Hand-over after the visit to the toy brand

The customer sells children's toys through its own web shop. It wants a battery dancing robot for children from three years: an astronaut that plays music, flashes its lights, shuffles sideways with its arms and legs moving, then spins on the spot. Volume is 200,000 a year.

What they need:
- Each dance moves the toy at least 25 mm sideways and includes at least two full turns on the spot. It runs on smooth indoor floors.
- At rest it fits the brand's carton insert: 220 mm wide, 80 mm deep, 210 mm high. With cells it weighs under 400 g.
- It runs at 4.5 V on cells that any household has, draws about 1.8 W while dancing, and lasts 3 hours on a set. The cells must be reachable only with a tool.
- EN 71-1 applies. Small parts on the outside must stay on under a 90 N pull, and the limbs must stand 0.34 N m of twist.
- Most of their returns are toys that a child held back. Children grab a foot or a hand in mid-dance, hold the toy so that it can't spin, bend limbs by force and lean on the head with up to 120 N. It must dance again afterwards.
- No joint may take in a child's finger.
- Parcels get thrown. The boxed toy must dance after drops from 0.8 m, with no adjustment by the parent.

Our factory is a normal toy plant: spraying and pad printing, plastics moulding, sewing, electronics assembly, ultrasonic welding and metal pressing. Outside suppliers cover die castings, wire goods, turned and headed parts, rubber, packaging, motors and other catalogue parts.

The designer's answer:

**Stepping and spinning from one motor**

The dance has two parts that want different feet. To shuffle, the toy needs boots that grip one way and roll the other. To spin, it needs one point in the middle. I could spin it by driving the two boots in opposite directions, but that takes shafts or wires across two swinging hips. Instead I hang a dome with a rubber pad 11 mm over the floor, on the centre line. When the legs spread, the body sinks onto it and the boots leave the floor. The dome can then turn all the time, with no clutch to engage it.

The boots close to 23.3 mm from the centre line, and a finger must stay free between them and the dome. At 18.5 mm radius the dome would leave only 6 mm. I make it 11.5 mm, and 10.5 mm at its shoulder: 23.3 − 10.5 = 12.8 mm, so a 12 mm rod passes. The price is a less steady spin: I estimate that the toy topples backward at 6° instead of 11°.

Two motors, one for the limbs and one for the dome, would need a sensor to keep them in step. One motor with a cam fixes the order of the dance mechanically, so I take one.

The wheel axle lies 15.2 mm outside the hip and 52.5 mm below it. The body has sunk 11 mm when the leg has swung about 24°. I let it swing to 36°, which lifts the wheels 8 mm clear. At touchdown the wheel is 35.6 mm outside the hip. At 315 g each leg carries 1.55 N, so each hip needs 55 mN m.

A slider in the chest moves 8 mm down and pushes forked levers on all four limbs. The leg's peg is 11.5 mm inside its hip: 2 × 55 / 11.5 = 9.6 N. The arms add 2 × 8 / 25 = 0.6 N. With friction I count on 12 N. The arms rise 18° at the same time.

The cam makes two short openings of 3 mm and one long one of 8 mm. Three millimetres swing each leg 14.8° and move each boot out by 12.9 mm. Opening and closing therefore carry the toy 26 mm, two steps 52 mm. Each boot has two TPU wheels on one axle, with a 12-tooth ratchet between them and a pawl that lies on it by its weight. A reversal can lose one tooth, 2π × 10.5 / 12 = 5.5 mm, and there are four, so 30 mm remain at worst.

**Gearing and torque**

A size 130 motor runs near 7,200 rpm under load on 4.2 V and gives 0.5 mN m continuously. Three stages of 10 to 45 teeth make 91 to 1, and a mitre pair turns the dome at 79 rpm. Stages of 12 to 48 and 12 to 28 take the cam to 850 to 1, so a dance lasts 7 s. The dome is down for about 108° of the cam: 108/360 × 850/91 = 2.8 turns.

At 90% a mesh, the cam gets 0.5 × 850 × 0.9⁵ = 0.25 N m. Raising the toy off its dome is the slow flank, 5.8 mm per radian: 12 N × 5.8 mm = 0.07 N m. The dome gets 0.5 × 91 × 0.9⁴ = 30 mN m, which could spin the toy up in 0.15 s. But at a friction of 0.8 the pad slips at 0.8 × 3.1 N × 2/3 × 11.3 mm = 19 mN m, so the spin-up takes 0.24 s and costs 0.2 turns.

The gears are moulded, most of them in module 0.5 and on 2 mm steel pins. Every mesh pairs acetal with nylon, since unlike plastics wear less on each other. No gate sits on a thrust face.

**When a child holds on**

A spring-loaded clutch with six detents slips at 0.22 N m on the cam, below what the motor gives, so a jammed cam clicks instead of stripping teeth. That isn't enough alone. At the cam's dead points a small torque makes a very large force, and a child who forces a leg there would break the follower. So the follower drives the slider through two preloaded springs. They give at 18 N in either direction and reach 35 N after 8 mm, when the limbs meet their stops in the shells.

A single held limb can put all 35 N on one slider peg, and a leg held spread tilts its fork by 32°, which makes it 41 N. At the middle of the fork that is 14.3 mm from the plate: 590 N mm on a 4.8 mm root with a 2 mm core, or 56 MPa. ABS would yield, so slider and follower are nylon with 30% glass.

The dome has no clutch. If it is held, the motor stalls and puts 0.14 N m on it. The mitre teeth get module 1 and the drive gear's wheel is 3.6 mm wide for this, and a resettable fuse cuts the motor's current.

The dome's shaft is 2.5 mm steel in two bearings 30 mm apart. A sideways knock of 40 N at the pad acts 28.5 mm below the lower bearing and makes 740 MPa. Plain cold-heading steel would stay bent, so I head it from 23MnB4 and harden it to 36 HRC. A headed collar and a steel washer take a lean on the head: 120 N on 22 mm² is 5 MPa. From there the load runs through the gearbox into two bosses of the rear torso, which webs tie to the battery bay.

**Shells that close round everything**

Three hours at 0.4 A is 1.2 Ah. An AAA cell falls short at that rate and an AA has about 2 Ah, so three AA cells lie crosswise in the back. Gears and cam lie forward to balance them.

All limb axes run front to back, so head, torso, arms and legs each split into a front and a rear half. Tools then pull along the axes, and pins are held at both ends. At this volume everything of plastic is injection moulded: ABS shells with 1.5 mm walls in the torso and 1.4 mm in head and limbs, with 1.5° of draft on their skins. A lip 0.8 mm high lines up each seam. The shells' screws enter from behind.

Visor, ear caps, lens and flank windows are tinted polycarbonate. Ear caps and crown have flanges that the head's halves trap, so a pull can't free them: 90 N on an ear's flange bears on 84 mm², 1.1 MPa. The ankle caps are pegged and glued. A drum on each leg fills the slot in the hip's hood at every angle.

Bought parts are the motor, a slide switch, a 28 mm speaker, seven lamps, connectors, cells, dowel pins, washers and one size of tapping screw, 2.3 × 8. Contacts are stamped from phosphor bronze and their tails bent over behind the bay's floor.

**Wires, assembly and repair**

One board stands in the neck with seven keyed sockets, one for each module. Only the three single lamps share a kind of plug. No wire runs into the dome or the legs. The hand lamps' wires leave each shoulder near its pivot, where 18° of swing hardly moves them.

The gearbox, arms and legs are built apart. They drop into the rear torso from the front, limbs on their closed stops. A 2 mm pin through cam and case sets the timing, then slider and follower find their places. The chest closes, the plugs go in above the neck, and the head closes round the neck, crown and ears. Four screws open the head and reach every plug.

**Check against the brief**

- Carton: met, 194 × 71 × 186 mm at rest in 220 × 80 × 210 mm.
- Mass: 315 g estimated, and it could come out nearer 360 g. Met either way, as the limit is 400 g.
- Two turns: 2.8 by the gearing, 2.6 after the spin-up; the pad's grip on real floors and the toy's steadiness on it are to be tested.
- 25 mm sideways: 30 mm by geometry; grip on real floors to be tested.
- 4.5 V: met, 3 × 1.5 V in series. 1.8 W and 3 hours: the cells hold enough for 0.4 A; the current is to be tested.
- Cells behind a tool: met, with a captive screw in the door.
- 90 N and 0.34 N m: the flanges are safe by calculation; the glued ankle caps, hand discs, visor, lens and floor pad, the flank windows' tabs, the heel covers' pins and the limbs' stops are to be tested. The pad has only 97 mm² of glue, which 90 N loads with 0.9 MPa. At 23 mm across, the dome is a small part too. Only press fits hold it, its own on the shaft and the mitre gear's at the shaft's upper end; both are to be tested at 90 N.
- Held or forced limbs, held dome: springs, clutch and fuse limit the loads. Whether the mitre teeth bear the stalled motor's 0.14 N m isn't shown: their bending stress must be worked out before release, and life is to be tested.
- 120 N lean: I estimate that the gearbox lifts about 0.4 mm; to be tested.
- Drops from 0.8 m: to be tested.
- Music and flashing lights: speaker, lamps and sockets are drawn, but the board's other parts, with the voice chip that plays the music, aren't in the model yet. Loudness is to be measured to EN 71-1.
- Fingers: missed in two places. The hips' slots are shut, a finger stays free beside the dome, and the few millimetres beside each arm in the shoulder's slot are to be checked with a finger probe. But the wedge between thigh and waist stays open and narrows as the leg rises. The wedge under each arm narrows as the arm falls. At the thigh the springs limit the squeeze to 35 N × 11.5 mm = 0.40 N m, about 16 N at 25 mm from the hip. Under the arm it is worse: 35 N × 25 mm = 0.88 N m, about 35 N at 25 mm from the shoulder. Closing these gaps with fixed walls would cost the limbs their swing. Before release, guards that move with the thighs and arms must shut the wedges at every angle; the torso may grow wider. The model doesn't have these guards yet.

Other trade-offs: the first mesh has little tooth overlap once all play is taken up, so the pins' bores must be held closely. The slide switch is the only stop, so a toy left on drains its cells.

design.py (build123d, millimetres) builds the pieces and their assembly, and ends with product, the parts list, where each made piece names the folder of its shop programs. Its other words: bodies: what moves as one, the first standing still; joins: how the copies of a body hold; joints: a tree, each at 0 in the pose drawn; stops: copies that meet at the end of a range; couples: gears, screws, belts and cables; followers: pushed along until they touch; rolls: how it runs on the floor; springs: their two ends; cables: drawn only; order: each copy with the way it comes from, and how far; show: about six seconds of the product at work; set: formed after fitting; along: threaded on before the wire is fixed; window: a spring in windows of both bodies; pushed: stays until it is moved on; yearly: how many are made in a year; spec: the ratings, loads, sizes and flows of such a product; turn: leaves its place by turning; drives: what moves each axis. Part 1 of 4:

FILE: design.py
"""Dancing astronaut toy robot: one motor turns the dome foot and a cam that swings the legs and arms.

X runs to the robot's left, Y to its back, Z up. Shells part at Y = 0 and are drawn along Y.
"""

import math
from functools import cache, partial
from itertools import accumulate, pairwise

from build123d import *


# ---------------------------------------------------------------- mouldings and fits
FRONT, REAR, BOTH = -1, 1, 0
LEFT, RIGHT = 1, -1
WALL, HEAD_WALL, LIMB_WALL = 1.5, 1.4, 1.4  # shells
ROUND_WALL = 1.2  # crown, hand discs and dome, which their curvature stiffens
STEP, LIP_H = 0.7, 0.8  # in every seam the rear half's lip enters the front half, so far under the skin
PAST = LIP_H + 0.7  # an opening in a seam reaches this far past the parting
RIB = 1.2
PLATE = 1.5  # gearbox, bay, door and inner plates
RELIEF = 0.4  # depth of panels and grooves
SKIN_DRAFT, DRAFT, POST_DRAFT, PIN_DRAFT = 1.5, 1, 0.8, 0.6
GAP = 0.1  # round a piece that is trapped
PLAY = 0.3  # between mouldings that move
TIGHT, SNUG = 0.05, 0.03  # press fits, and those in ABS
LEAD_IN = 0.5
FAR = 45  # beyond every skin
UP, DOWN = (Align.CENTER, Align.CENTER, Align.MIN), (Align.CENTER, Align.CENTER, Align.MAX)

# ---------------------------------------------------------------- screw joints
SCREW_D, SCREW_L = 2.3, 8
PILOT_D, CLEAR_D = 1.9, 2.6  # the pilot at its mouth
BOSS_D, WELL_D, WELL_BORE = 5, 7.8, 5
SKIRT = 1.2  # a well reaches over its boss and centres it

# ---------------------------------------------------------------- axes
HEAD_Z = 151
SHOULDER = (42.5, 113)
HIP = (21, 63)
CAM_Z = 86
ARM_ANGLE = 40  # from the vertical, at rest
STROKE = 8  # of the slider
ARM_PEG = (17.5, 120)  # the slider's pegs at rest
LEG_PEG = (9.5, 63.7)
PEG_D, PEG_ROOT_D = 3.6, 4.8
LEVER_Y, ARM_LEVER_ROOT, LEG_LEVER_ROOT = (-10, -4), 11, 9
ROOT = 7  # half the thickness of a limb where it enters the torso

# ---------------------------------------------------------------- head, about the ears' axis
# rows: height, half width, half depth, fullness
HEAD = [(-20.5, 34, 24, 2.4), (-19, 38.3, 26.5, 2.4), (-15, 43.3, 30, 2.4), (-8, 47, 33.5, 2.35), (0, 48.2, 35.3, 2.3), (9, 47, 35, 2.3),
        (17, 43.5, 32.8, 2.25), (24.5, 37, 29, 2.2), (29.5, 29.8, 25.3, 2.1), (32.2, 23.3, 22.3, 2), (34, 14, 14, 2)]
# corners of a symmetric outline: half width, height, radius
VISOR = [(20, -13.9, 120), (44.4, -12.3, 14.5), (44, 16.5, 17), (31, 24.6, 21), (13, 25.2, 5), (6.2, 16.5, 3)]
VISOR_APEX = (60, 3)  # its edges run toward this point behind the face
VISOR_PLANE = -25
VISOR_T, VISOR_HALF = 1.2, 41.1
VISOR_BEAD, VISOR_BEAD_TOP = 1.1, 0.55  # round its edge: width, height over the helmet
FACE = VISOR_T + GAP  # how far the face behind the visor is sunk
VISOR_PEGS, VISOR_PEG_D, VISOR_PEG_END = [(-15, 18), (15, 18), (-15, -10), (15, -10)], 2, -26.8
PLAQUE = [(10.4, 21, 3.3), (8.4, 29.6, 2.2)]
PLAQUE_PANEL = [(7, 23.8, 0.6), (6.5, 28.2, 0.6)]
MASK = [(33.5, -6.5, 5), (33.5, 12.6, 5)]
MASK_BACK, MASK_WALL = -16, 1.2
LAMP_PLATE_Y = MASK_BACK + MASK_WALL
MASK_SCREWS = [(0, 17.5), (0, -11)]
EYE = (19.5, 5)
EYE_PITCH, EYE_DOT = (3.8, 2.3), (2, 1.2)
EYE_ARCH = [(-2.5, -1), (-2.5, 0), (-2.5, 1), (-1.5, 1), (-1.5, 2), (-0.5, 2), (0.5, 2), (1.5, 2), (1.5, 1), (2.5, 1), (2.5, 0), (2.5, -1)]
EYE_LAMP = (EYE[0], EYE[1] + EYE_PITCH[1] / 2)  # behind the middle of the arch
DIFFUSER_T, DIFFUSER_FACE, DIFFUSER_END = 0.9, FACE + 2 * GAP + MASK_WALL, 27  # thickness, depth under the helmet's skin, where its two legs begin
HEAD_SCREWS = [(-24, 19, -12), (24, 19, -12), (-29, -12.5, -9), (29, -12.5, -9)]  # x, z, depth of the joint
CROWN_R, CROWN_BUTTON_R, CROWN_SEAT, CROWN_RIM, CROWN_TOP = 22.5, 13, 27.9, 32.1, 34.7
EAR_R, EAR_TIP_R, EAR_SEAT, EAR_SHOULDER, EAR_TIP = 11.5, 8.5, 42.2, 47.8, 53
EAR_DISH_R, EAR_DISH, EAR_DIMPLE, EAR_DIMPLE_PITCH = 5.4, 0.8, 1.4, 2.2
FLANGE = 1.2  # of crown, ears and lens
SPEAKER_Y, SPEAKER_Z = 28, 3
GRILLE_HOLE, GRILLE_PITCH = 2.2, 4.8
CLAMP_SCREW_X, CLAMP_T = 19.5, 1.6

# ---------------------------------------------------------------- torso, from the floor
TORSO = [(43, 8, 8, 2.2), (43.8, 13.5, 15, 2.3), (46.3, 18.3, 22, 2.7), (51, 22, 27, 3), (58, 24.3, 30.2, 3.1), (67, 28, 31.7, 3.1), (74, 32.2, 32.3, 3),
         (78, 34.2, 32.6, 3), (85, 36.3, 33, 3.1), (93, 37.8, 33.3, 3.1), (98, 40.3, 33.3, 3.1), (104, 45.7, 33.2, 2.9), (111, 49.5, 33, 2.8), (118, 48.8, 32.3, 2.75),
         (124, 45, 30.5, 2.7), (128, 39.5, 27, 2.55), (130.3, 34.5, 23.5, 2.4)]
BACK = [(z, half, 0.82 * depth, 1.2 * full) for z, half, depth, full in TORSO]  # flatter, for the cells
CHEST_PANEL = [(15.6, 87, 16), (20, 125, 8), (33.5, 125.4, 2), (34, 134, 1)]
WAIST_Z, WAIST_HALF = 76.7, 29
BELT_PLATE = [(8.2, 54.5, 1), (12, 71, 1.5), (9.6, 74.6, 1.5)]
SHOULDER_HOOD = (13.3, 16.5)  # radius, half depth
HIP_HOOD = (15.3, 22)
LENS_Z, LENS_R, LENS_SEAT, LENS_TOP = 104, 13.6, -30.5, -34.3
LENS_LAMP = 2.9  # the lamp's seat, behind the lens's
FLANK = [(-35.3, 78.5, 1.5), (-0.6, 77.8, 20), (9.5, 78.8, 2), (8.8, 95.8, 2), (-1.5, 97, 10), (-24, 94.8, 20), (-32.5, 89.8, 3)]  # depth, height, radius
FLANK_PLANE, FLANK_APEX_Y = 30, -6
FLANK_ROWS, FLANK_RIBS, FLANK_RIB_LEAN = TORSO[5:13], range(-15, 7, 3), 9
NECK_HALF, NECK_DEPTH, NECK_LIP, NECK_TOP = 22, 14, 132.7, 134.3
TORSO_SCREWS = [(-SHOULDER[0], SHOULDER[1], -7.5), (*SHOULDER, -7.5), (-9.3, 48.9, -2.5), (9.3, 48.9, -2.5)]
HIP_PIN_D, HIP_PIN_L = 3, 30
HIP_STOP_ANGLE, HIP_STOP_R, HIP_STOP_T = -135, (10.5, 15.5), 2  # a fin in the pelvis that the leg meets at both ends of its swing
LAMP_CHANNEL, LAMP_CHANNEL_W, LAMP_CHANNEL_H = (-12, 119.5), 1.8, 1.2  # carries the chest lamp's wires from here to the neck

# ---------------------------------------------------------------- battery bay and switch
CELL_D, CELL_L, CELL_PITCH = 14.3, 50.3, 14.7  # IEC LR6 (AA), 14.5 x 50.5 at most
BAY_HALF, BAY_Z, BAY_FLOOR, BAY_RIM = 27.9, 102.7, 11.2, 26.2
BAY_BOTTOM, BAY_TOP = BAY_Z - 1.5 * CELL_PITCH - GAP, BAY_Z + 1.5 * CELL_PITCH + GAP
CELL_Y = BAY_FLOOR + CELL_D / 2
DOOR_SCREW_Z, DOOR_TAB_X, DOOR_TAB_W = 74.8, 12, 6
DOOR_CUP_D, DOOR_SEAT = 7, BAY_RIM - 2  # sinks the screw's head
KEEPER_D, KEEPER_T = 4.6, 0.4  # the washer that keeps the screw in the door
CONTACT_T, CONTACT_W, CONTACT_H, TAIL_W, TAIL_BEND = 0.4, 10, 12, 3, 0.4
BRIDGE_W, BRIDGE_TAB, TERMINAL_TAB = CONTACT_W + CELL_PITCH, 1.4, 3.2  # a tab is the end of a tail, bent over behind the bay's floor
TAIL_HOLE_D, TAIL_HOLE_FROM_END = 0.9, 1.6
BRIDGES = [(LEFT, BAY_Z + CELL_PITCH / 2), (RIGHT, BAY_Z - CELL_PITCH / 2)]  # the end of the bay, the height of its middle
TERMINALS = [(LEFT, BAY_Z - CELL_PITCH), (RIGHT, BAY_Z + CELL_PITCH)]  # plus, minus
CELL_SPRING = dict(wire=0.5, outer=5.5, active_coils=3, free_length=8, fitted_length=2 * (BAY_HALF - CONTACT_T) - CELL_L)
SWITCH_Z, SWITCH_SEAT, STRAP_SCREW_X = 61.5, 22, 10.5
WIRE_FORK, WIRE_FORK_GAP, WIRE_POST_D = (26.5, 114), 1.9, 1.8
HIP_WIRE_Y = ROOT + 2.5  # the switch's wires pass behind the hips, clear of the swinging legs

# ---------------------------------------------------------------- arm, about the shoulder, hanging along -Z
# rows: height, inner side, outer side, half depth, fullness inside and outside
UPPER_ARM = [(-26, -6, 7, 6.5, 2.5, 2.5), (-17, -7.3, 7, 6.8, 2.6, 2.6), (-10, -8.3, 8, ROOT, 3, 3), (0, -10.3, 10.3, ROOT, 3.5, 3.5), (5, -9, 9, ROOT, 3.5, 3.5),
             (8.5, -5.8, 5.8, 6.4, 3, 3), (10, -2.5, 2.5, 5, 2.5, 2.5)]
FOREARM = [(-63.5, 5, 9.3, 3.5, 2, 2), (-59, 0, 11, 7.8, 2.2, 2), (-56.5, -5, 11.6, 9.8, 2.3, 2.1), (-54.5, -10, 12, 11, 2.3, 2.2), (-51, -12, 12.6, 11.7, 2.2, 2.2),
           (-43, -13.6, 13.3, 12.7, 2.1, 2.1), (-32, -13.9, 13, 12.2, 2.1, 2.1), (-24, -11.2, 11.2, 9.9, 2.1, 2.1), (-19.5, -7, 8.9, 7.6, 2, 2), (-16.5, -1, 6, 4, 2, 2)]
FOREARM_PANEL = [(-0.8, -24, 2), (0.3, -47, 11), (16, -52, 2), (16, -24, 2)]
ELBOW, ELBOW_R, ELBOW_DEPTH = (1, -21.8), 7.6, 11.6
PALM = [(-74, -3, 4.5, 4.5, 2.5, 2.2), (-70, -5, 6.5, 7.5, 3, 2.3), (-62, -7, 8.2, 8.8, 3, 2.4), (-50, -6, 7.5, 8.4, 3, 2.4)]
MIDDLE_FINGER = [(-80.5, -1.2, 1.8, 2.8, 2.3, 2.3), (-79, -2.8, 4.2, 4, 2.4, 2.4), (-76, -2.3, 6.5, 4.5, 2.4, 2.4), (-71, -0.5, 8.5, 4.6, 2.4, 2.4), (-65, 0.5, 9.3, 4.6, 2.4, 2.4), (-56, 1.5, 9.2, 4.3, 2.4, 2.4)]
INDEX_FINGER = [(-78.6, -1.5, 1.1, 6, 2.4, 2.4), (-77.1, -3, 3.1, 7.9, 2.6, 2.6), (-73, -2, 5.6, 8.9, 2.6, 2.6), (-66.5, 0, 7.6, 9.3, 2.6, 2.6), (-61, 0.5, 7.9, 9.1, 2.6, 2.6), (-54, 0.5, 7.2, 8, 2.6, 2.6)]
THUMB = [(-70, 0.3, 2.9, 9.4, 2.6, 2.6), (-68.5, -1.7, 4.3, 11.1, 2.8, 2.8), (-64, -2.9, 4.2, 12, 2.8, 2.8), (-58, -4.2, 3, 11.9, 2.8, 2.8), (-54.5, -4.2, 1.8, 10.9, 2.8, 2.8), (-52, -3.2, 0.3, 8.5, 2.6, 2.6)]
DISC_AT, DISC_TILT = (-7.5, -67.5), 12
DISC_R, DISC_H, DISC_SEAM = 15.5, 6.5, 0.3  # radius, half the thickness, half the groove
DISC_STEM_D, DISC_BORE = 6.4, 3.8
DISC_LEDGE, DISC_MIDDLE = (DISC_R - 1.1, 3.5), (DISC_R - 3.6, DISC_H - 0.9)  # the upper half's outer corner, and that of its raised middle
DISC_LIP = DISC_H + 2 * GAP + LIMB_WALL + 0.25  # underside of the stem's flange
DISC_LAMP = -1.8  # the lamp's seat
SHOULDER_BORE = WELL_D + 0.45
ARM_SCREWS = [(*ELBOW, 0), (-3, -44, 0)]

# ---------------------------------------------------------------- leg, about the hip
THIGH_ANGLE, BOOT_ANGLE, SOLE_ANGLE = 38, 18, 4
HIP_HEAD_R, HIP_NECK_HALF, HIP_NECK_L = 8.3, 9, 22
DRUM_R, DRUM_TOP, DRUM_CORNER = 14.1, 10, 7.3  # the drum shuts the hood's slot at every angle, so that no finger gets in
CUFF_R, CUFF_STEP = (HIP_HOOD[0] + 0.8, 18.8), 0.9  # the thigh's sunk rim round the hood
THIGH = [(-36, -7, 14, 12, 2.3, 2.3), (-30.5, -10.5, 15.3, 13.5, 2.3, 2.3), (-28, -14, 17.5, 16, 2.3, 2.3), (-23.5, -17.6, 19.6, 18.3, 2.3, 2.3), (-17.5, -17.2, 19.4, 18, 2.3, 2.3),
         (-12, -12, 17.2, 15.5, 2.3, 2.3), (-9.7, -8, 15, 13, 2.3, 2.3)]
BOOT = [(-61, -3, 28.5, 18.8, 6, 2.6), (-58.5, -8.3, 31.5, 20.5, 8, 2.6), (-53, -10.8, 32.8, 21.2, 9, 2.6), (-43, -10.8, 32.7, 20.8, 8, 2.6), (-31.5, -8.6, 31.7, 19, 4.5, 2.5),
        (-27, -6.2, 30, 16.7, 3.3, 2.4), (-25.3, -2, 27, 13.7, 2.8, 2.3)]
SOLE_AT = (24, -59.8)
SOLE = [(0, -4, 39, 17.6, 4, 2.6), (1, -4, 40, 18.4, 4, 2.6), (3.2, -4, 40, 18.4, 4, 2.6), (4.4, -4, 38, 16.6, 4, 2.6)]
FOOT = [(0.2, -7, 38, 16.8, 4, 2.5), (4.5, -7, 38.8, 17.3, 4, 2.5), (9, -6, 36.8, 16, 3.5, 2.4), (14, -3, 32.2, 13.2, 3, 2.3), (18.3, 0, 26.3, 9.5, 2.5, 2.1), (20.8, 4, 20, 5, 2.2, 2)]
ANKLE, ANKLE_R, ANKLE_PLATE, ANKLE_FACE = (15.8, -50.8), 9.4, 21.4, 23.2
CAP_R, CAP_PEG_X, CAP_PEG_D = 6.2, 3.9, 1.8
WHEEL_R, WHEEL_W, WHEEL_WEB, WHEEL_Y, WHEEL_EDGE = 10.5, 4.5, 1.4, 14.6, 0.4
TRACK_Y = 1  # the wheels' middle lies this far back, under the cells' weight, and the boot's rear half is twice that deeper
WHEEL_ROOM = WHEEL_Y + WHEEL_W + 0.5
AXLE = (15.2, WHEEL_R - HIP[1])
AXLE_D, AXLE_L = 2, 44
LEG_SCREWS = [(15, -19.5, -4), (36, -34, -5), (51, -50.5, 0)]
THIGH_RIB_X, THIGH_RIB_Z = 8.2, [(-25, -3), (-35, -3)]  # they carry the neck's walls on into the drum and the thigh, the outer one over the knee
HIP_NECK_WALL, HIP_NECK_Z = 2.4, (-20, -7.5)  # the neck is thicker between drum and thigh, against a sideways pull on the boot
NECK_WEB_END = {FRONT: -20.2, REAR: -22}  # a third web, from the hip to the first screw
PAWL_AT, RATCHET_R, RATCHET_TEETH, RATCHET_W = (-6, 12.4), 4.8, 12, 4  # from the axle
PAWL_W, RATCHET_FLANGE = RATCHET_W + 1, 0.9
PAWL_STOP, PAWL_STOP_D, PAWL_LIFT = (0, 13.2), 2.4, 14.5  # a peg over the axle, which either boot's pawl meets after so many degrees
PAWL_TIP = (1.8, 3.62)  # from the axle, as it lies in a tooth
HEEL_LUGS, HEEL_HALF = [(-7.5, 18.2), (14.3, -1.1)], 12.2  # from the axle
TRUNNION_D = 2

# ---------------------------------------------------------------- dome foot, from the floor
PAD_Z, PAD_T, PAD_R, DOME_R, DOME_TOP, STEM_R, STEM_TOP = 11, 1.5, 11.3, 11.5, 31.3, 3.1, 37.5  # so narrow that a finger stays free beside the closed boots
DOME_Z = PAD_Z + PAD_T
SHAFT_D, SHAFT_Z, SHAFT_L, SHAFT_POINT = 2.5, 27, 53, 0.2
NOSE_R, NOSE_Z = 5, 39.5

# ---------------------------------------------------------------- gearbox, about the cam's axis
MODULE, BACKLASH = 0.5, 0.05
PINION_TIP, ROOT_ROUND = 0.9, 0.3  # in modules: a pinion's addendum, and the height of the round at each root
WEB_RECESS = 0.7  # the gates lie in it, off the thrust faces
PINION, WHEEL, PINION_SHIFT = 10, 45, 0.4  # three stages to the drive gear
DRIVE_PINION, CLUTCH_WHEEL, DRIVE_SHIFT = 12, 48, 0.3
CAM_MODULE, CLUTCH_PINION, CAM_WHEEL = 0.75, 12, 28
BEVEL_MODULE, BEVEL_TEETH = 1, 12  # they bear the stalled motor's 0.14 N m when the dome is held
SPIN_RATIO = (WHEEL / PINION) ** 3  # 91 to 1: the toy spins at 79 rpm
CAM_RATIO = SPIN_RATIO * CLUTCH_WHEEL / DRIVE_PINION * CAM_WHEEL / CLUTCH_PINION  # 850 to 1: a dance of 7 s
MOTOR_RPM = 7200  # loaded, on 4.2 V
STAGE = MODULE * (PINION + WHEEL) / 2
MOTOR_AT = (0, 32)
IDLER_Z = (MOTOR_AT[1] - STAGE) / 2
SECOND_AT = (math.sqrt(STAGE**2 - IDLER_Z**2), IDLER_Z)
FIRST_AT = (SECOND_AT[0], IDLER_Z + STAGE)
CLUTCH_ANGLE, CLUTCH_STAGE = 155, MODULE * (DRIVE_PINION + CLUTCH_WHEEL) / 2
CLUTCH_AT = (CLUTCH_STAGE * math.cos(math.radians(CLUTCH_ANGLE)), CLUTCH_STAGE * math.sin(math.radians(CLUTCH_ANGLE)))
CASE_REAR, CASE_FRONT = 7.5, -15.4  # inside faces
END_PLAY = 0.15
# faces of the gears along Y
MOTOR_PINION_Y = (3.9, 9)  # flush with the shaft's end; the motor and the bay's floor keep it in mesh
FIRST_Y = (1.9, 5, 7)  # pinion from, wheel from, wheel to
SECOND_Y = (-9.5, -5.2, 2.5, 4.5)  # pinion from, hub from, wheel from, wheel to
DRIVE_Y = (-12.55, -9.1, -7.1, -5.5)  # pinion from, wheel from, web to, rim to: 3.6 wide, its teeth bear the stalled motor
DRIVE_RIM_R = 9
DRIVE_NOSE = -3.85  # the drive gear's rear end
BEVEL_R = BEVEL_MODULE * BEVEL_TEETH / 2
BEVEL_TOE, BEVEL_BACK = 0.7, -DRIVE_Y[2]
BEVEL_FACE = -BEVEL_TOE * (BEVEL_R + 1.25 * BEVEL_MODULE * math.sqrt(0.5)) - 0.1  # inside the teeth, where nothing runs: it takes the gate
CLUTCH_Y = (CASE_FRONT + END_PLAY, -12.2, -10, -2, 1)  # pinion from, wheel from, wheel to, collar from, collar to
CAM_WHEEL_Y = (-15, -12.7)
CAM_Y = (-21.1, -18.5, -17.2)  # face, floor of the groove, back
SLIDER_Y = (-23.1, -21.3)  # its plate
RAIL, RAIL_Y, WING_Y = 1.4, -27.8, -26.3  # the rim round the slider: thickness, its top beside the springs and on the wings
FOLLOWER_Y = (RAIL_Y - GAP - RIB, RAIL_Y - GAP)  # its cover over the springs
CAM_NOSE = SLIDER_Y[0] - 0.7
SPIN_HUB = -12.1  # the spin gear's lower end, over the upper bearing
PIN_D, BORE_D, PIN_BOSS_D = 2, 2.08, 3.8  # with all play taken up, each mesh keeps a contact ratio above 1
MAIN_PIN = (-18, 26)  # from, length
PIN_FROM = {FIRST_AT: (-3, 12), SECOND_AT: (-16.3, 24), CLUTCH_AT: (-16.3, 24), (0, 0): MAIN_PIN}  # from, length
SLEEVE_D, SLEEVE_DRAFT, DETENTS, DETENT_H = 4.2, 0.55, 6, 0.6
SPRING_SEAT = CLUTCH_Y[2] - 0.5  # sunk in the clutch wheel; with the sleeve it keeps the spring off the drive gear
CLUTCH_GATE, GATE_DIMPLE = 2.5, 0.5  # its radius on the clutch pinion, and how deep it is sunk
CLUTCH_SPRING = dict(wire=0.7, outer=5.8, active_coils=5, free_length=13.4, fitted_length=CLUTCH_Y[3] - SPRING_SEAT)  # 18 N: greased, it slips at 0.22 N m on the cam
JOURNAL_D, HEX_AF, CAM_NOSE_D = 7, 5.2, 4.4
CAM_BASE_R, CAM_WALL, FOLLOWER_D = 10.5, 1.3, 3
TIMING_AT, TIMING_D = (2, 11.5), 2  # a pin through cam and case sets the rest position for assembly
# The cam's follower drives the slider through two springs that lie in windows of both. The dance asks 12 N; at 18 N they give, either way, and at 35 N a forced limb meets its stop.
SAVER_X, SAVER_Z = 6, (-CAM_BASE_R, 12.5)
SAVER_SPRING = dict(wire=0.6, outer=4.6, active_coils=19, free_length=31.3, fitted_length=SAVER_Z[1] - SAVER_Z[0])
SAVER_Y = SLIDER_Y[0] - SAVER_SPRING["outer"] / 2
CHANNEL = (SAVER_SPRING["outer"] + PLAY) / 2  # half its width
WAIST = SAVER_X + CHANNEL + RAIL  # half the slider's width beside the springs
PRONG_W, PRONG_L, PRONG_TIP = 1.6, 3, SLIDER_Y[0] + LEAD_IN
DANCE = [(35, 3), (35, 0), (35, 3), (35, 0), (65, STROKE), (30, STROKE), (125, 0)]  # degrees of the cam, lift at their end: two side steps, a spin and a slow rise
GUIDE_AT, GUIDE_D = (19, 16), 3.4
CASE_SCREWS = [(-12.8, 25), (-17.5, -10.5), (17.5, -5.5)]
MOUNT_SCREWS = [(-10, -16), (10, -16)]
FLANK_LAMP = (28.3, -3)
LUG_ROOTS = [(-22, 3), (16, 4)]
CASE_EARS = [(CASE_SCREWS[1], (-14, -3)), (CASE_SCREWS[2], (11, -1))]  # screw, root in the wall
MOUNT_EARS = [((x, z), (x * 0.8, z + 6)) for x, z in MOUNT_SCREWS]
THRUST_Z = -14.3  # underside of the upper bearing
COLLAR_D, COLLAR_H = 5, 1.2  # headed on the centre shaft
COLLAR_Z = THRUST_Z - 0.55 - COLLAR_H  # under the washer
UPPER_BEARING = SPIN_HUB - 0.25  # its top, the case's floor
WHEEL_ROOM_R = MODULE * WHEEL / 2 + 1
CLUTCH_ROOM_R = MODULE * CLUTCH_WHEEL / 2 + 0.9
CASE_FLOOR = [(-2, UPPER_BEARING + 10.5, 10.5), (2, UPPER_BEARING + 10.5, 10.5)]
TRAY = [*CASE_FLOOR, (*SECOND_AT, WHEEL_ROOM_R), (*FIRST_AT, WHEEL_ROOM_R), (5.8, MOTOR_AT[1] + 3, 5), (-5.8, MOTOR_AT[1] + 3, 5), (*CLUTCH_AT, CLUTCH_ROOM_R)]
POCKET = [*CASE_FLOOR, (GUIDE_AT[0] - 0.5, GUIDE_AT[1] - 0.5, 3.2), (*CLUTCH_AT, CLUTCH_ROOM_R)]

# ---------------------------------------------------------------- board and bought parts
BOARD_W, BOARD_H, BOARD_T, BOARD_Y, BOARD_Z = 39, 36, 1, 3.4, 131.4  # its origin lies between its two screws
BOARD_SCREW_X, BOARD_FOOT = 15.5, 3.2
# JST headers: pitch, length beyond the outer pins, depth, its middle from the pins, height, height with the plug
SERIES = {"PH": (2, 3.9, 4.5, -0.55, 6, 8), "ZH": (1.5, 3, 3.5, -0.45, 4.5, 5.6)}
PLUGS = {"Two-way": ("PH", 2), "Three-way": ("PH", 3), "Four-way": ("PH", 4), "Six-way": ("PH", 6), "Lamp": ("ZH", 2)}  # series, ways
# Each module has a plug of its own, and only the single lamps share a kind: cells, gearbox, right hand, left hand, chest, eyes, speaker
SOCKETS = {"J1": ("Three-way", -14.5, 7), "J2": ("Six-way", 11.5, 7), "J3": ("Lamp", -6.3, 7), "J4": ("Lamp", 0.3, 7), "J5": ("Lamp", -11, 18), "J6": ("Four-way", 5, 18), "J7": ("Two-way", 14.8, 18)}
LED_D, LED_FLANGE_D, LED_LEADS, LED_PITCH = 3, 3.8, 4, 2.5
LED_WIRE, LED_KNEE = 0.5, 1.2  # the chest lamp's legs turn upward so far behind it, clear of cam and slider
MOTOR_D, MOTOR_FLATS, MOTOR_L, MOTOR_CAP, MOTOR_TABS = 20.1, 15.1, 25, 5, 3  # size 130
MOTOR_SHAFT_D, MOTOR_SHAFT_L, MOTOR_BOSS_D, MOTOR_BOSS_H, MOTOR_TAB_X = 2, 9, 6.1, 1.6, 6.6
SPEAKER_D, SPEAKER_H, SPEAKER_RIM, SPEAKER_RIM_H, SPEAKER_TRAY, SPEAKER_FLOOR, SPEAKER_CUP = 28, 5, 2, 0.6, 2.6, 22, 13.5
SPEAKER_TAG, SPEAKER_TAG_BOARD = (1.4, -(SPEAKER_FLOOR + SPEAKER_CUP) / 4, -SPEAKER_TRAY - 1.3), (5.1, 3.6, 0.6)
CLAMP_Y = SPEAKER_Y - SPEAKER_TRAY - 0.5  # the back of the speaker's basket
SWITCH_L, SWITCH_W, SWITCH_H, SWITCH_LEVER, SWITCH_TRAVEL, SWITCH_PITCH = 12.7, 6.9, 8, (4, 3, 4), 4, 4.7
STRAP_Y = SWITCH_SEAT - SWITCH_H


# ================================================================ forms that many pieces share
def slope(angle):
    return math.tan(math.radians(angle))


def at(x, z, angle=0, y=0):
    """A place in the front view, turned anticlockwise by angle."""
    return Pos(x, y, z) * Rot(0, -angle, 0)


def across(y):
    """The sketch plane at depth y: its x and y are X and Z, and it extrudes toward the front."""
    return Plane.XZ.offset(-y)


def fair(rows, count=240):
    """Many rows at even steps, on curves that pass through the given ones and never overshoot them."""
    rows = [r if len(r) == 6 else (r[0], -r[1], *r[1:], r[3]) for r in rows]
    steps = [math.hypot(b[0] - a[0], max(abs(v - u) for u, v in zip(a[1:4], b[1:4]))) for a, b in pairwise(rows)]
    rates = [[(v - u) / h for u, v in zip(a, b)] for (a, b), h in zip(pairwise(rows), steps)]
    slopes = [rates[0], *([2 * p * q / (p + q) if p * q > 0 else 0 for p, q in zip(a, b)] for a, b in pairwise(rates)), rates[-1]]
    out = []
    for i in range(count + 1):
        s, k = i * sum(steps) / count, 0
        while k < len(steps) - 1 and s > steps[k]:
            s, k = s - steps[k], k + 1
        t, h = s / steps[k], steps[k]
        out.append([(1 + 2 * t) * (1 - t) ** 2 * a + t * (1 - t) ** 2 * h * p + t * t * (3 - 2 * t) * b + t * t * (t - 1) * h * q
                    for a, b, p, q in zip(rows[k], rows[k + 1], slopes[k], slopes[k + 1])])
    return out


def section(z, x0, x1, depth, n0, n1, side, tilt):
    """Half a superellipse from x1 round to x0. It leans in and tilts as it leaves the parting: that is the skin's draft."""
    mid, half, count = (x0 + x1) / 2, (x1 - x0) / 2, 16
    lean = min(slope(SKIN_DRAFT) * depth, half / 3)
    turns, points = [math.pi * k / count for k in range(count + 1)], []
    for turn in turns:
        c, s = math.cos(turn), round(math.sin(turn), 12)
        n = n1 if c > 0 else n0
        r = (abs(c) ** n + s**n) ** (-1 / n)
        points.append(Vector(mid + (half - lean * r * s) * r * c, side * depth * r * s, z + tilt * depth * r * s))
    ways = [Vector(-lean, way * side * depth, way * tilt * depth) for way in (1, -1)]
    return Edge.make_spline(points, ways, parameters=turns, scale=False)


@cache
def lofted(rows, side, inset, count):
    fine, wires = fair(rows), []
    low, high = fine[0][0], fine[-1][0]
    for row in fine[:: (len(fine) - 1) // count]:
        share = (row[0] - low) / (high - low)
        z, (x0, x1, depth) = row[0] + inset * (1 - 2 * share), row[1:4]
        if inset:  # the envelope of a ball that rolls along the profiles
            near = [(r, math.copysign(math.sqrt(max(inset**2 - (r[0] - z) ** 2, 0)), inset)) for r in fine if abs(r[0] - z) <= abs(inset) + 1e-9]
            pick = min if inset > 0 else max
            x0, x1, depth = (way * pick(way * r[i] - d for r, d in near) for i, way in ((1, -1), (2, 1), (3, 1)))
        edges = [section(z, x0, x1, depth, *row[4:], s, abs(side) * slope(SKIN_DRAFT) * (1 - 2 * share)) for s in ([side] if side else [FRONT, REAR])]
        wires.append(Wire(edges + [Edge.make_line((x0, 0, z), (x1, 0, z))] * abs(side)))
    return Solid.make_loft(wires)


def skin(rows, side, inset=0, place=Location()):
    """The smooth body through rows, on one side of the parting or on both, with its faces moved in by inset."""
    return place * lofted(tuple(rows), side, inset, min(4 * (len(rows) // 2) + 4, 24) if len(rows) < 14 else 30)


def band(circles, y):
    """The wire that runs anticlockwise round circles (x, z, radius); a negative radius is an inside corner."""
    normals = []
    for (x0, z0, r0), (x1, z1, r1) in pairwise([*circles, circles[0]]):
        normals.append(math.atan2(z1 - z0, x1 - x0) - math.acos((r0 - r1) / math.hypot(x1 - x0, z1 - z0)))
    edges = []
    for k, circle in enumerate(circles):
        on = lambda c, a: (c[0] + c[2] * math.cos(a), y, c[1] + c[2] * math.sin(a))
        start, end = normals[k - 1], normals[k]
        sweep = (end - start) % math.tau - (math.tau if circle[2] < 0 else 0)
        edges.append(Edge.make_three_point_arc(on(circle, start), on(circle, start + sweep / 2), on(circle, end)))
        edges.append(Edge.make_line(on(circle, end), on(circles[(k + 1) % len(circles)], end)))
    return Wire(edges)


def outline(corners, y, grow=0):
    """The wire through corners (x, z, radius), which run anticlockwise, moved outward by grow."""
    circles = []
    for before, (x, z, r), after in zip([corners[-1], *corners], corners, [*corners[1:], corners[0]]):
        a, b = Vector(x - before[0], z - before[1]).normalized(), Vector(after[0] - x, after[1] - z).normalized()
        bulge = math.copysign(1, a.cross(b).Z)
        radius = bulge * max(r + bulge * grow, 0.2)
        centre = Vector(x, z) + Vector(a.Y + b.Y, -a.X - b.X) * ((grow - radius) / (1 + a.dot(b)))
        circles.append((centre.X, centre.Y, radius))
    return band(circles, y)


def symmetric(corners):
    return [*corners, *((-x, z, r) for x, z, r in reversed(corners))]


def oblong(x0, x1, z0, z1, radius=0.3):
    return [(x0, z0, radius), (x1, z0, radius), (x1, z1, radius), (x0, z1, radius)]


def prism(corners, y0, y1, grow=0, draft=DRAFT):
    """An outline drawn from y0 to y1; it narrows on the way by draft (a negative one widens it)."""
    return Solid.make_loft([outline(corners, y0, grow), outline(corners, y1, grow - slope(draft) * abs(y1 - y0))], ruled=True)


def hull(circles, y0, y1, grow=0, draft=DRAFT):
    """The same for the shape round some circles."""
    ends = ((y0, grow), (y1, grow - slope(draft) * abs(y1 - y0)))
    return Solid.make_loft([band([(x, z, r + g) for x, z, r in circles], y) for y, g in ends], ruled=True)


def turned(profile, x=0, z=0):
    """A profile of (radius, y), turned about the line along Y through x, z."""
    face = Face(Wire.make_polygon([(r, y, 0) for r, y in profile]))
    return at(x, z, 100) * Solid.revolve(face, 360, Axis.Y)


def post(x, z, y0, y1, d, draft=POST_DRAFT, bore=0):
    """A round post of diameter d at y0, which narrows toward y1 by draft (a negative one widens it)."""
    return turned([(bore / 2, y0), (d / 2, y0), (d / 2 - slope(draft) * abs(y1 - y0), y1), (bore / 2, y1)], x, z)


def socket(x, z, y0, y1, d, bore):
    """A tube with its mouth at y0, which has a lead-in, and its root at y1."""
    lead = math.copysign(0.3, y1 - y0)
    return turned([(bore / 2, y0 + lead), (bore / 2 + 0.3, y0), (d / 2, y0), (d / 2 + slope(POST_DRAFT) * abs(y1 - y0), y1),
                   (bore / 2 - slope(PIN_DRAFT) * abs(y1 - y0), y1)], x, z)


def boss(x, z, y, side=FRONT):
    """A screw boss that stands on that side's wall and ends at y."""
    return socket(x, z, y, side * FAR, BOSS_D, PILOT_D)


def well(x, z, _):
    """The tube in a rear shell that carries a screw's head down to its boss, as far as the parting."""
    return post(x, z, 0, FAR, WELL_D, -DRAFT)


def well_bore(x, z, y):
    seat, skirt = y + PLATE, BOSS_D / 2 + GAP
    return turned([(0, y - SKIRT), (skirt + 0.25, y - SKIRT), (skirt - 0.05, y), (CLEAR_D / 2, y), (CLEAR_D / 2, seat), (WELL_BORE / 2, seat),
                   (WELL_BORE / 2 + slope(POST_DRAFT) * (FAR - seat), FAR), (0, FAR)], x, z)


def sink_wells(screws):
    """Ends the wells of a rear shell, which reach past the parting, and bores them."""
    add([post(x, z, 0, y - SKIRT, WELL_D) for x, z, y in screws])
    add([well_bore(*screw) for screw in screws], mode=Mode.SUBTRACT)


def hood(x, z, size, side, inset=0):
    """Half an ellipsoid about a limb's axis."""
    radius, depth = size[0] - inset, size[1] - inset
    arc = Edge.make_spline([(radius * math.cos(a), side * depth * math.sin(a), 0) for a in (k * math.pi / 16 for k in range(9))], [(-0.03, side, 0), (-1, 0, 0)])
    face = Face(Wire([arc, Edge.make_line(arc @ 1, (0, 0, 0)), Edge.make_line((0, 0, 0), arc @ 0)]))
    return at(x, z, 180 * (x > 0)) * Solid.revolve(face, 360, Axis.Y)


def seam(form, outer, inner, depth):
    """The band of a shell's rim between two insets of its form, drawn from the parting toward the front."""
    faces = [[face for face in form(inset).faces().filter_by(Plane.XZ) if abs(face.center().Y) < GAP] for inset in (outer, inner)]
    return [Solid.extrude(ring, (0, -depth, 0)) for face in faces[0] for ring in face.cut(*faces[1]).faces()]


def lip(form, wall):
    return seam(form, STEP + GAP, wall - GAP / 2, LIP_H)


def rebate(form, wall):
    return seam(form, STEP, wall + GAP, LIP_H + GAP)


def swung(x, z, angle):
    """A point of the front view, turned anticlockwise about the origin."""
    point = Vector(x, z).rotate(Axis.Z, angle)
    return point.X, point.Y


def pair(shape):
    """A feature and its mirror image on the robot's other side."""
    return [shape, shape.mirror(Plane.YZ)]


def handed(part, hand):
    with BuildPart() as piece:
        add(part)
        if hand == RIGHT:
            mirror(about=Plane.YZ, mode=Mode.REPLACE)
    return piece.part


def revolved(points):
    """Adds the round body about Z with this profile of (radius, height)."""
    with BuildSketch(Plane.XZ) as profile:
        Polygon(*points, align=None)
    return revolve(profile.sketch, Axis.Z)


# ================================================================ head
def visor_cone(grow=0):
    """The visor's outline, run toward a point behind the face so that its edge stands nearly square to the skin."""
    apex_y, apex_z = VISOR_APEX
    wires = []
    for y in (-FAR, -10):
        k = (apex_y - y) / (apex_y - VISOR_PLANE)
        wires.append(outline([(x * k, apex_z + (z - apex_z) * k, r * k) for x, z, r in symmetric(VISOR)], y, grow * k))
    return Solid.make_loft(wires, ruled=True)


def head_seats(side, grow=0):
    """Openings in the seam for the crown, the ears and the neck."""
    def seat(radius, back, end):
        bore, rim, low, high = radius + GAP + grow, radius + FLANGE + 2 * GAP + grow, back - GAP - grow, back + FLANGE + GAP + grow
        return Face(Wire.make_polygon([(0, 0, low), (rim, 0, low - 0.05), (rim, 0, high), (bore, 0, high), (bore, 0, end), (0, 0, end)]))

    crown = Solid.revolve(seat(CROWN_R, CROWN_SEAT, FAR), 360, Axis.Z)
    ear = Rot(0, 90, 0) * Rot(0, 0, -90 * side) * Solid.revolve(seat(EAR_R, EAR_SEAT, 2 * EAR_TIP), 360, Axis.Z)
    neck = prism(oblong(-NECK_HALF, NECK_HALF, HEAD[0][0] - 5, HEAD[0][0] + 4), -side * PAST, side * (NECK_DEPTH + GAP + grow), 2 * GAP + grow)
    if side == REAR and not grow:  # a key for the notch in the ear's flange
        ear -= prism(oblong(EAR_SEAT - 1, EAR_TIP, -RIB / 2, RIB / 2), EAR_R + 4 * GAP, FAR, draft=0)
    return [Rot(0, 0, -90 * side) * crown, *pair(ear), neck]


def head_ribs(side):
    """Ribs behind the flanges of the crown and the ears, a thicker seat round each ear, and a ribbed rim under the neck's lip."""
    crown = prism(oblong(7, 7 + RIB, CROWN_SEAT - 3, FAR), side * 17, side * FAR, draft=-POST_DRAFT)
    ear = prism(oblong(EAR_SEAT - 3, 2 * EAR_TIP, -RIB / 2, RIB / 2), side * 7, side * FAR, draft=-POST_DRAFT)
    collar = prism(oblong(EAR_SEAT + 2 * GAP, 2 * EAR_TIP, -FAR, FAR), 0, side * FAR, draft=-POST_DRAFT)
    edge, top = NECK_HALF + 2.5, NECK_LIP - HEAD_Z - 2 * GAP
    rim = prism(oblong(-edge - 0.5, edge + 0.5, -FAR, top), 0, side * FAR, draft=-PIN_DRAFT)
    beside = prism(oblong(edge, edge + RIB, -FAR, top + 2), 0, side * FAR, draft=-PIN_DRAFT)
    return [*pair(crown), *pair(ear), *pair(collar), rim, *pair(beside)]


def mask_window(grow=0):
    return prism(symmetric(MASK), MASK_BACK, -FAR, grow)


@cache
def make_head_front():
    with BuildPart() as room:
        add(skin(HEAD, FRONT, HEAD_WALL))
        add(visor_cone(WALL) - skin(HEAD, FRONT, FACE + RIB), mode=Mode.SUBTRACT)
        add([*head_ribs(FRONT), *(boss(*screw) for screw in HEAD_SCREWS), *(boss(x, z, MASK_BACK - PLATE) for x, z in MASK_SCREWS)], mode=Mode.SUBTRACT)
    with BuildPart() as shell:
        add(skin(HEAD, FRONT))
        add(prism(symmetric(PLAQUE), -20, -FAR, 0.3, 2) & skin(HEAD, FRONT, -0.9))  # forehead plaque
        add(prism(symmetric(PLAQUE_PANEL), -20, -FAR, draft=-DRAFT) - skin(HEAD, FRONT, -0.4), mode=Mode.SUBTRACT)
        add(visor_cone(GAP) - skin(HEAD, FRONT, FACE), mode=Mode.SUBTRACT)
        add(room.part, mode=Mode.SUBTRACT)
        add(rebate(partial(skin, HEAD, FRONT), HEAD_WALL), mode=Mode.SUBTRACT)
        add([mask_window(2 * GAP), *head_seats(FRONT)], mode=Mode.SUBTRACT)
        add([post(x, z, VISOR_PLANE, -FAR, VISOR_PEG_D + 2 * GAP, 0) for x, z in VISOR_PEGS], mode=Mode.SUBTRACT)
    return shell.part


def grille():
    """Places of the sound holes."""
    rings = [(0, 1), (GRILLE_PITCH, 6), (2 * GRILLE_PITCH, 12)]
    return [(r * math.cos(math.tau * k / n), SPEAKER_Z + r * math.sin(math.tau * k / n)) for r, n in rings for k in range(n)]


@cache
def make_head_rear():
    r = SPEAKER_D / 2
    with BuildPart() as room:
        add(skin(HEAD, REAR, HEAD_WALL))
        add(turned([(r - 1.2, FAR), (r - 1.5, SPEAKER_Y), (r + GAP, SPEAKER_Y), (r + 2 * GAP, CLAMP_Y + GAP), (r + 1.2, CLAMP_Y + GAP), (r + 1.5, FAR)], 0, SPEAKER_Z), mode=Mode.SUBTRACT)
        add([*head_ribs(REAR), *(well(*screw) for screw in HEAD_SCREWS), *pair(boss(CLAMP_SCREW_X, SPEAKER_Z, CLAMP_Y, REAR))], mode=Mode.SUBTRACT)
    with BuildPart() as shell:
        add(skin(HEAD, REAR))
        add(room.part, mode=Mode.SUBTRACT)
        add(lip(partial(skin, HEAD, FRONT), HEAD_WALL))
        add([*head_seats(REAR), *(post(x, z, SPEAKER_Y, FAR, GRILLE_HOLE, -POST_DRAFT) for x, z in grille())], mode=Mode.SUBTRACT)
        sink_wells(HEAD_SCREWS)
    return shell.part


@cache
def make_visor():
    inside = skin(HEAD, FRONT, VISOR_T - GAP)
    with BuildPart() as visor:
        add(skin(HEAD, FRONT, -VISOR_BEAD_TOP))
        add(visor_cone(), mode=Mode.INTERSECT)
        add(visor_cone(-VISOR_BEAD) - skin(HEAD, FRONT, -2 * GAP), mode=Mode.SUBTRACT)
        Box(2 * VISOR_HALF, 2 * FAR, 2 * FAR, mode=Mode.INTERSECT)  # a land at each end for the gate
        add(inside - [post(x, z, VISOR_PEG_END, -FAR, VISOR_PEG_D, 0) for x, z in VISOR_PEGS], mode=Mode.SUBTRACT)
    return visor.part


def mask_ears():
    """The ears that take the two screws of the mask and the lamp plate."""
    (x, top), (_, bottom) = MASK_SCREWS
    return [(x, bottom, 2.9), (x, top, 2.9)]


@cache
def make_eye_mask():
    with BuildPart() as mask:
        add(skin(HEAD, FRONT, FACE + GAP))
        add(mask_window(), mode=Mode.INTERSECT)
        add(hull(mask_ears(), MASK_BACK, MASK_BACK - PLATE))
        add(mask_window(-MASK_WALL) & skin(HEAD, FRONT, FACE + GAP + MASK_WALL), mode=Mode.SUBTRACT)
        with BuildSketch(across(MASK_BACK)):
            with Locations(*[(hand * EYE[0] + i * EYE_PITCH[0], EYE[1] + k * EYE_PITCH[1]) for hand in (LEFT, RIGHT) for i, k in EYE_ARCH]):
                SlotOverall(*EYE_DOT)
            with Locations(*MASK_SCREWS):
                Circle(CLEAR_D / 2)
        extrude(amount=FAR, mode=Mode.SUBTRACT)
    return mask.part


@cache
def make_eye_diffuser():
    """An opal screen close behind the dots: the lamps make it glow, so that every dot shines forward. Its legs stand on the lamp plate."""
    with BuildPart() as diffuser:
        add(skin(HEAD, FRONT, DIFFUSER_FACE))
        add(mask_window(-MASK_WALL - GAP), mode=Mode.INTERSECT)
        add(diffuser_room(DIFFUSER_T), mode=Mode.SUBTRACT)
    return diffuser.part


def diffuser_room(wall):
    between_legs = prism(oblong(-DIFFUSER_END, DIFFUSER_END, MASK[0][1] - 2, MASK[1][1] + 2), MASK_BACK, -FAR)
    return (mask_window(-MASK_WALL - GAP - wall) + between_legs) & skin(HEAD, FRONT, DIFFUSER_FACE + wall)


@cache
def make_lamp_plate():
    """Closes the mask from behind and holds the two eye lamps."""
    with BuildPart() as plate:
        add([prism(symmetric(MASK), MASK_BACK, LAMP_PLATE_Y), hull(mask_ears(), MASK_BACK, LAMP_PLATE_Y)])
        with BuildSketch(across(LAMP_PLATE_Y)):
            with Locations(EYE_LAMP, (-EYE_LAMP[0], EYE_LAMP[1])):
                Circle((LED_D + GAP) / 2)
            with Locations(*MASK_SCREWS):
                Circle(CLEAR_D / 2)
        extrude(amount=PLATE, mode=Mode.SUBTRACT)
    return plate.part


@cache
def make_speaker_clamp():
    """Bears on the speaker's basket; its notch takes the tag board, so the speaker can't turn."""
    with BuildPart() as clamp:
        with BuildSketch():
            Circle(SPEAKER_D / 2)
            SlotCenterToCenter(2 * CLAMP_SCREW_X, 6)
            Circle(SPEAKER_CUP / 2 + 0.2, mode=Mode.SUBTRACT)
            Rectangle(SPEAKER_TAG_BOARD[0] + 2 * GAP, SPEAKER_FLOOR / 2 + 0.2, align=(Align.CENTER, Align.MIN), mode=Mode.SUBTRACT)
            with GridLocations(2 * CLAMP_SCREW_X, 0, 2, 1):
                Circle(CLEAR_D / 2, mode=Mode.SUBTRACT)
        extrude(amount=CLAMP_T)
    return clamp.part


@cache
def make_crown():
    rim, top = CROWN_RIM - CROWN_SEAT, CROWN_TOP - CROWN_SEAT
    rise = lambda r: top - (top - rim) * (r / CROWN_R) ** 2
    corner = (CROWN_R - ROUND_WALL - 0.2, rim - 1)
    with BuildPart() as crown:
        with BuildSketch(Plane.XZ):
            with BuildLine():
                Polyline(corner, (CROWN_R - ROUND_WALL - 0.1, 0), (CROWN_R + FLANGE, 0), (CROWN_R + FLANGE, FLANGE), (CROWN_R, FLANGE), (CROWN_R - 0.06, rim))
                ThreePointArc((CROWN_R - 0.06, rim), (CROWN_R / 2, rise(CROWN_R / 2)), (1, top))
                Polyline((1, top), (0, top), (0, top - ROUND_WALL), (1, top - ROUND_WALL))
                ThreePointArc((1, top - ROUND_WALL), (CROWN_R / 2, rise(CROWN_R / 2) - ROUND_WALL), corner)
            make_face()
            with Locations((CROWN_BUTTON_R, rise(CROWN_BUTTON_R) + 0.4)):
                Circle(0.7, mode=Mode.SUBTRACT)  # groove round the middle
        revolve(axis=Axis.Z)
    return crown.part


@cache
def make_ear_cap():
    shoulder, tip = EAR_SHOULDER - EAR_SEAT, EAR_TIP - EAR_SEAT
    floor = tip - EAR_DISH
    with BuildPart() as ear:
        revolved([(EAR_R - 1.4, 0), (EAR_R + FLANGE, 0), (EAR_R + FLANGE, FLANGE), (EAR_R, FLANGE), (EAR_R - 0.1, shoulder), (EAR_TIP_R + 0.6, tip - 0.7), (EAR_TIP_R - 0.6, tip),
                  (EAR_DISH_R, tip), (EAR_DISH_R - EAR_DISH, floor), (0, floor), (0, floor - HEAD_WALL), (EAR_DISH_R - 0.3, floor - HEAD_WALL), (EAR_DISH_R + 0.4, tip - HEAD_WALL),
                  (EAR_TIP_R - 0.7, tip - HEAD_WALL), (EAR_R - 1.5, shoulder - 0.4)])
        with BuildSketch(Plane.XY.offset(floor)):
            with GridLocations(EAR_DIMPLE_PITCH, EAR_DIMPLE_PITCH, 3, 3):
                RectangleRounded(EAR_DIMPLE, EAR_DIMPLE, 0.3)
        extrude(amount=-0.35, mode=Mode.SUBTRACT)
        with Locations((0, EAR_R + 2 * GAP, 0)):  # the notch keeps the grid upright
            Box(RIB + 2 * GAP, FLANGE, FLANGE, align=(Align.CENTER, Align.MIN, Align.MIN), mode=Mode.SUBTRACT)
    return ear.part

# ================================================================ torso
def torso_form(side, inset=0):
    """Chest and pelvis with the hoods over the shoulders and hips, and the neck."""
    hoods = [hood(hand * x, z, size, side, inset) for hand in (LEFT, RIGHT) for (x, z), size in ((SHOULDER, SHOULDER_HOOD), (HIP, HIP_HOOD))]
    if inset:  # the neck is open above
        neck = oblong(-NECK_HALF, NECK_HALF, 120, NECK_TOP + 5)
    else:
        neck = symmetric([(NECK_HALF, 126, 0.3), (NECK_HALF, NECK_LIP, 0.2), (NECK_HALF + 2, NECK_LIP, 0.3), (NECK_HALF + 2, NECK_TOP + 0.2, 0.3)])
    return skin(TORSO if side == FRONT else BACK, side, inset).fuse(*hoods, prism(neck, 0, side * (NECK_DEPTH - inset), -inset, POST_DRAFT))


def limb_slots(side, grow=0):
    """The slots in the hoods, where the limbs swing. The ends of the shoulder's are the arm's stops; the leg's drum fills the hip's."""
    y0, y1 = -side * PAST, side * (ROOT + PLAY + grow)
    shoulder = at(*SHOULDER) * prism([(-4.5, -9.3, 0.3), (7, -19, 1), (25, -12, 1), (20, -5.7, 1), (8.6, 5.7, 1), (4.2, -4.2, 1)], y0, y1, grow)
    hip = prism([(-7, -6.8, 1), (6, -23.4, 1), (24, -12, 1), (22, DRUM_TOP - GAP, 1), (0, DRUM_TOP - GAP, 1)], y0, y1, grow)
    drum = post(0, 0, y0, y1, 2 * (DRUM_R + PLAY + grow), DRAFT) & prism(oblong(-5, 20, -20, 20), y0, y1)
    return [*pair(shoulder), *pair(at(*HIP) * (hip + drum))]


def torso_seam(joint, short=0):
    """The lip or the rebate, as far up as the neck's lip; it ends before the arms' upper stops, which keep their full wall."""
    below = prism(oblong(-2 * FAR, 2 * FAR, 0, NECK_LIP - 1), PAST, -PAST, draft=0)
    below -= pair(at(*SHOULDER) * prism(oblong(8, 16, -4, 5), 2 * PAST, -2 * PAST, short, 0))
    return [solid for ring in joint(partial(torso_form, FRONT), WALL) for solid in (ring & below).solids()]


def flank_cone(grow=0):
    """The left flank window's outline; its ends are bevelled so that it can't be pushed in."""
    wires = []
    for x, more in ((15, 0.3), (48, -0.3)):
        k = x / FLANK_PLANE
        corners = [(FLANK_APEX_Y + (y - FLANK_APEX_Y) * k, z, r * min(k, 1)) for y, z, r in FLANK]
        wires.append(Rot(0, 0, 90) * outline(corners, -x, grow + more))
    return Solid.make_loft(wires, ruled=True)


def nose_hole(grow=0):
    return Solid.make_cylinder(NOSE_R + GAP + grow, 10, Plane.XY.offset(NOSE_Z - 1))


def hip_boss(side):
    """Holds one end of the hip pin; the bore steps down behind it."""
    mouth, end, r = side * (ROOT + PLAY), side * (HIP_PIN_L / 2 + GAP), HIP_PIN_D / 2
    return turned([(r + 0.09, mouth + side * 0.3), (r + 0.4, mouth), (3, mouth), (3.6, side * FAR), (0.7, side * FAR), (1.1, end), (r + 0.01, end)], *HIP)


def hip_web(side):
    """Ties the hip's boss to its hood, against a sideways pull on the leg."""
    return prism(oblong(HIP[0] - RIB / 2, HIP[0] + RIB / 2, NOSE_Z, HIP[1] - 2), side * (ROOT + 2 * PLAY), side * FAR, draft=-PIN_DRAFT)


def hip_spar():
    """Carries the hip's load past the flank window; it falls away under the slider's wing."""
    x, deep, low, top = HIP[0] - 1.6, -22, WING_Y - 2 * PLAY, CAM_Z + GUIDE_AT[1] - 3
    side = Face(Wire.make_polygon([(0, y, z) for y, z in ((-FAR, HIP[1]), (0, HIP[1]), (deep, CAM_Z - 12), (low, CAM_Z - 2), (low, top + 1), (-FAR, top + 1))]))
    return prism(oblong(x - RIB, x, HIP[1] + 1, top), deep, -FAR, draft=-POST_DRAFT) & Solid.extrude(side, (FAR, 0, 0))


def lens_hole(grow=0):
    return post(0, LENS_Z, LENS_SEAT + 1, -FAR, 2 * (LENS_R + 0.05 + grow), 0)


@cache
def make_torso_front():
    guide_z, wing_x, wing_y = CAM_Z + GUIDE_AT[1], GUIDE_AT[0] + 3.5, WING_Y - 2 * GAP
    with BuildPart() as room:
        add(torso_form(FRONT, WALL))
        features = [boss(*screw) for screw in TORSO_SCREWS] + pair(hip_boss(FRONT)) + pair(hip_web(FRONT))
        for x, y, z0, z1 in ((SAVER_X - 2.6, FOLLOWER_Y[0] - 2 * GAP, 66, 88), (WAIST - RAIL + GAP, RAIL_Y - 2 * GAP, 62, 89), (wing_x, wing_y, guide_z - 3, guide_z + 10)):
            features += pair(prism(oblong(x, x + RIB, z0, z1), y, -FAR, draft=-POST_DRAFT))  # ribs that keep follower and slider on the cam
        x, z = LAMP_CHANNEL
        for x in (x - LAMP_CHANNEL_W / 2 - 1, x + LAMP_CHANNEL_W / 2):
            features.append(prism(oblong(x, x + 1, z, NECK_LIP), -NECK_DEPTH - 1, -FAR, draft=-PIN_DRAFT) - skin(TORSO, FRONT, WALL + LAMP_CHANNEL_H))
        features += pair(prism(oblong(HIP[0] - 2, 34, 80, 100, 2), -20, -FAR, draft=-DRAFT) - skin(TORSO, FRONT, WALL + RIB))  # a thicker wall round each window's tip
        features.append(post(0, LENS_Z, LENS_SEAT, -FAR, 2 * (LENS_R + FLANGE + 0.5)))  # flat seat of the lens
        add(features, mode=Mode.SUBTRACT)
    with BuildPart() as shell:
        add(torso_form(FRONT))
        add(belt_plate())
        panels = [prism(symmetric(CHEST_PANEL), -FAR, -NECK_DEPTH - 2, 0.3), prism(oblong(-WAIST_HALF, WAIST_HALF, WAIST_Z - 0.3, WAIST_Z + 0.3, 0.2), -12, -FAR, draft=-POST_DRAFT)]
        add([panel - skin(TORSO, FRONT, RELIEF) for panel in panels], mode=Mode.SUBTRACT)
        add(room.part, mode=Mode.SUBTRACT)
        add(torso_seam(rebate), mode=Mode.SUBTRACT)
        add([*limb_slots(FRONT), *pair(flank_cone(GAP)), nose_hole(), lens_hole()], mode=Mode.SUBTRACT)
        add(pair(hip_spar() & skin(TORSO, FRONT, WALL / 2)))
    return shell.part


def belt_plate():
    """The raised plate on the pelvis, with sloping sides."""
    foot, face = outline(symmetric(BELT_PLATE), -26, 1), outline(symmetric(BELT_PLATE), -35, -2)
    return Solid.make_loft([foot, face], ruled=True) & skin(TORSO, FRONT, -1.1)


def bay(grow=0, floor=BAY_FLOOR):
    return prism(oblong(-BAY_HALF, BAY_HALF, BAY_BOTTOM, BAY_TOP, 0.6), floor, FAR, grow, -POST_DRAFT)


def door_outline():
    side, low, ear = BAY_HALF + 1.3, BAY_BOTTOM - 1.3, DOOR_CUP_D / 2 + 0.6
    return symmetric([(ear, DOOR_SCREW_Z - ear, 3), (ear, low, 1), (side, low, 2), (side, BAY_TOP, 1)])


def door_catches(grow=0):
    """Channels through the bay's top wall, which leave a bridge over each tab of the door."""
    x, half = DOOR_TAB_X, DOOR_TAB_W / 2 + PLAY
    return pair(prism(oblong(x - half, x + half, BAY_TOP - 0.6, BAY_TOP + 2), BAY_FLOOR - 3, BAY_RIM - 1.4 + grow, grow, POST_DRAFT))


def tail_slots():
    """Slots in the bay's floor for the contacts' tails."""
    thick, wide = CONTACT_T + GAP, TAIL_W + 2 * GAP
    tails = TERMINALS + [(hand, z + end * (BRIDGE_W - TAIL_W) / 2) for hand, z in BRIDGES for end in (-1, 1)]
    return [Solid.make_box(thick, 4, wide, Plane((hand * (BAY_HALF - thick / 2) - thick / 2, BAY_FLOOR - 3, z - wide / 2))) for hand, z in tails]


def door_socket():
    """Takes the door's cup, the keeper under it, and the screw."""
    cup, keeper, pilot, floor = DOOR_CUP_D / 2 + 2 * GAP, KEEPER_D / 2 + 2 * GAP, PILOT_D / 2, DOOR_SEAT - KEEPER_T - GAP
    end = DOOR_SEAT + PLATE - SCREW_L - 0.8
    return turned([(0, end), (pilot - 0.08, end), (pilot, floor), (keeper, floor), (keeper, DOOR_SEAT), (cup - 0.1, DOOR_SEAT), (cup, BAY_RIM + 0.1), (0, BAY_RIM + 0.1)], 0, DOOR_SCREW_Z)


def switch_dish(grow=0):
    return prism(oblong(-7, 7, SWITCH_Z - 3.8, SWITCH_Z + 3.8, 2), SWITCH_SEAT + PLATE - grow, FAR, grow, -5)
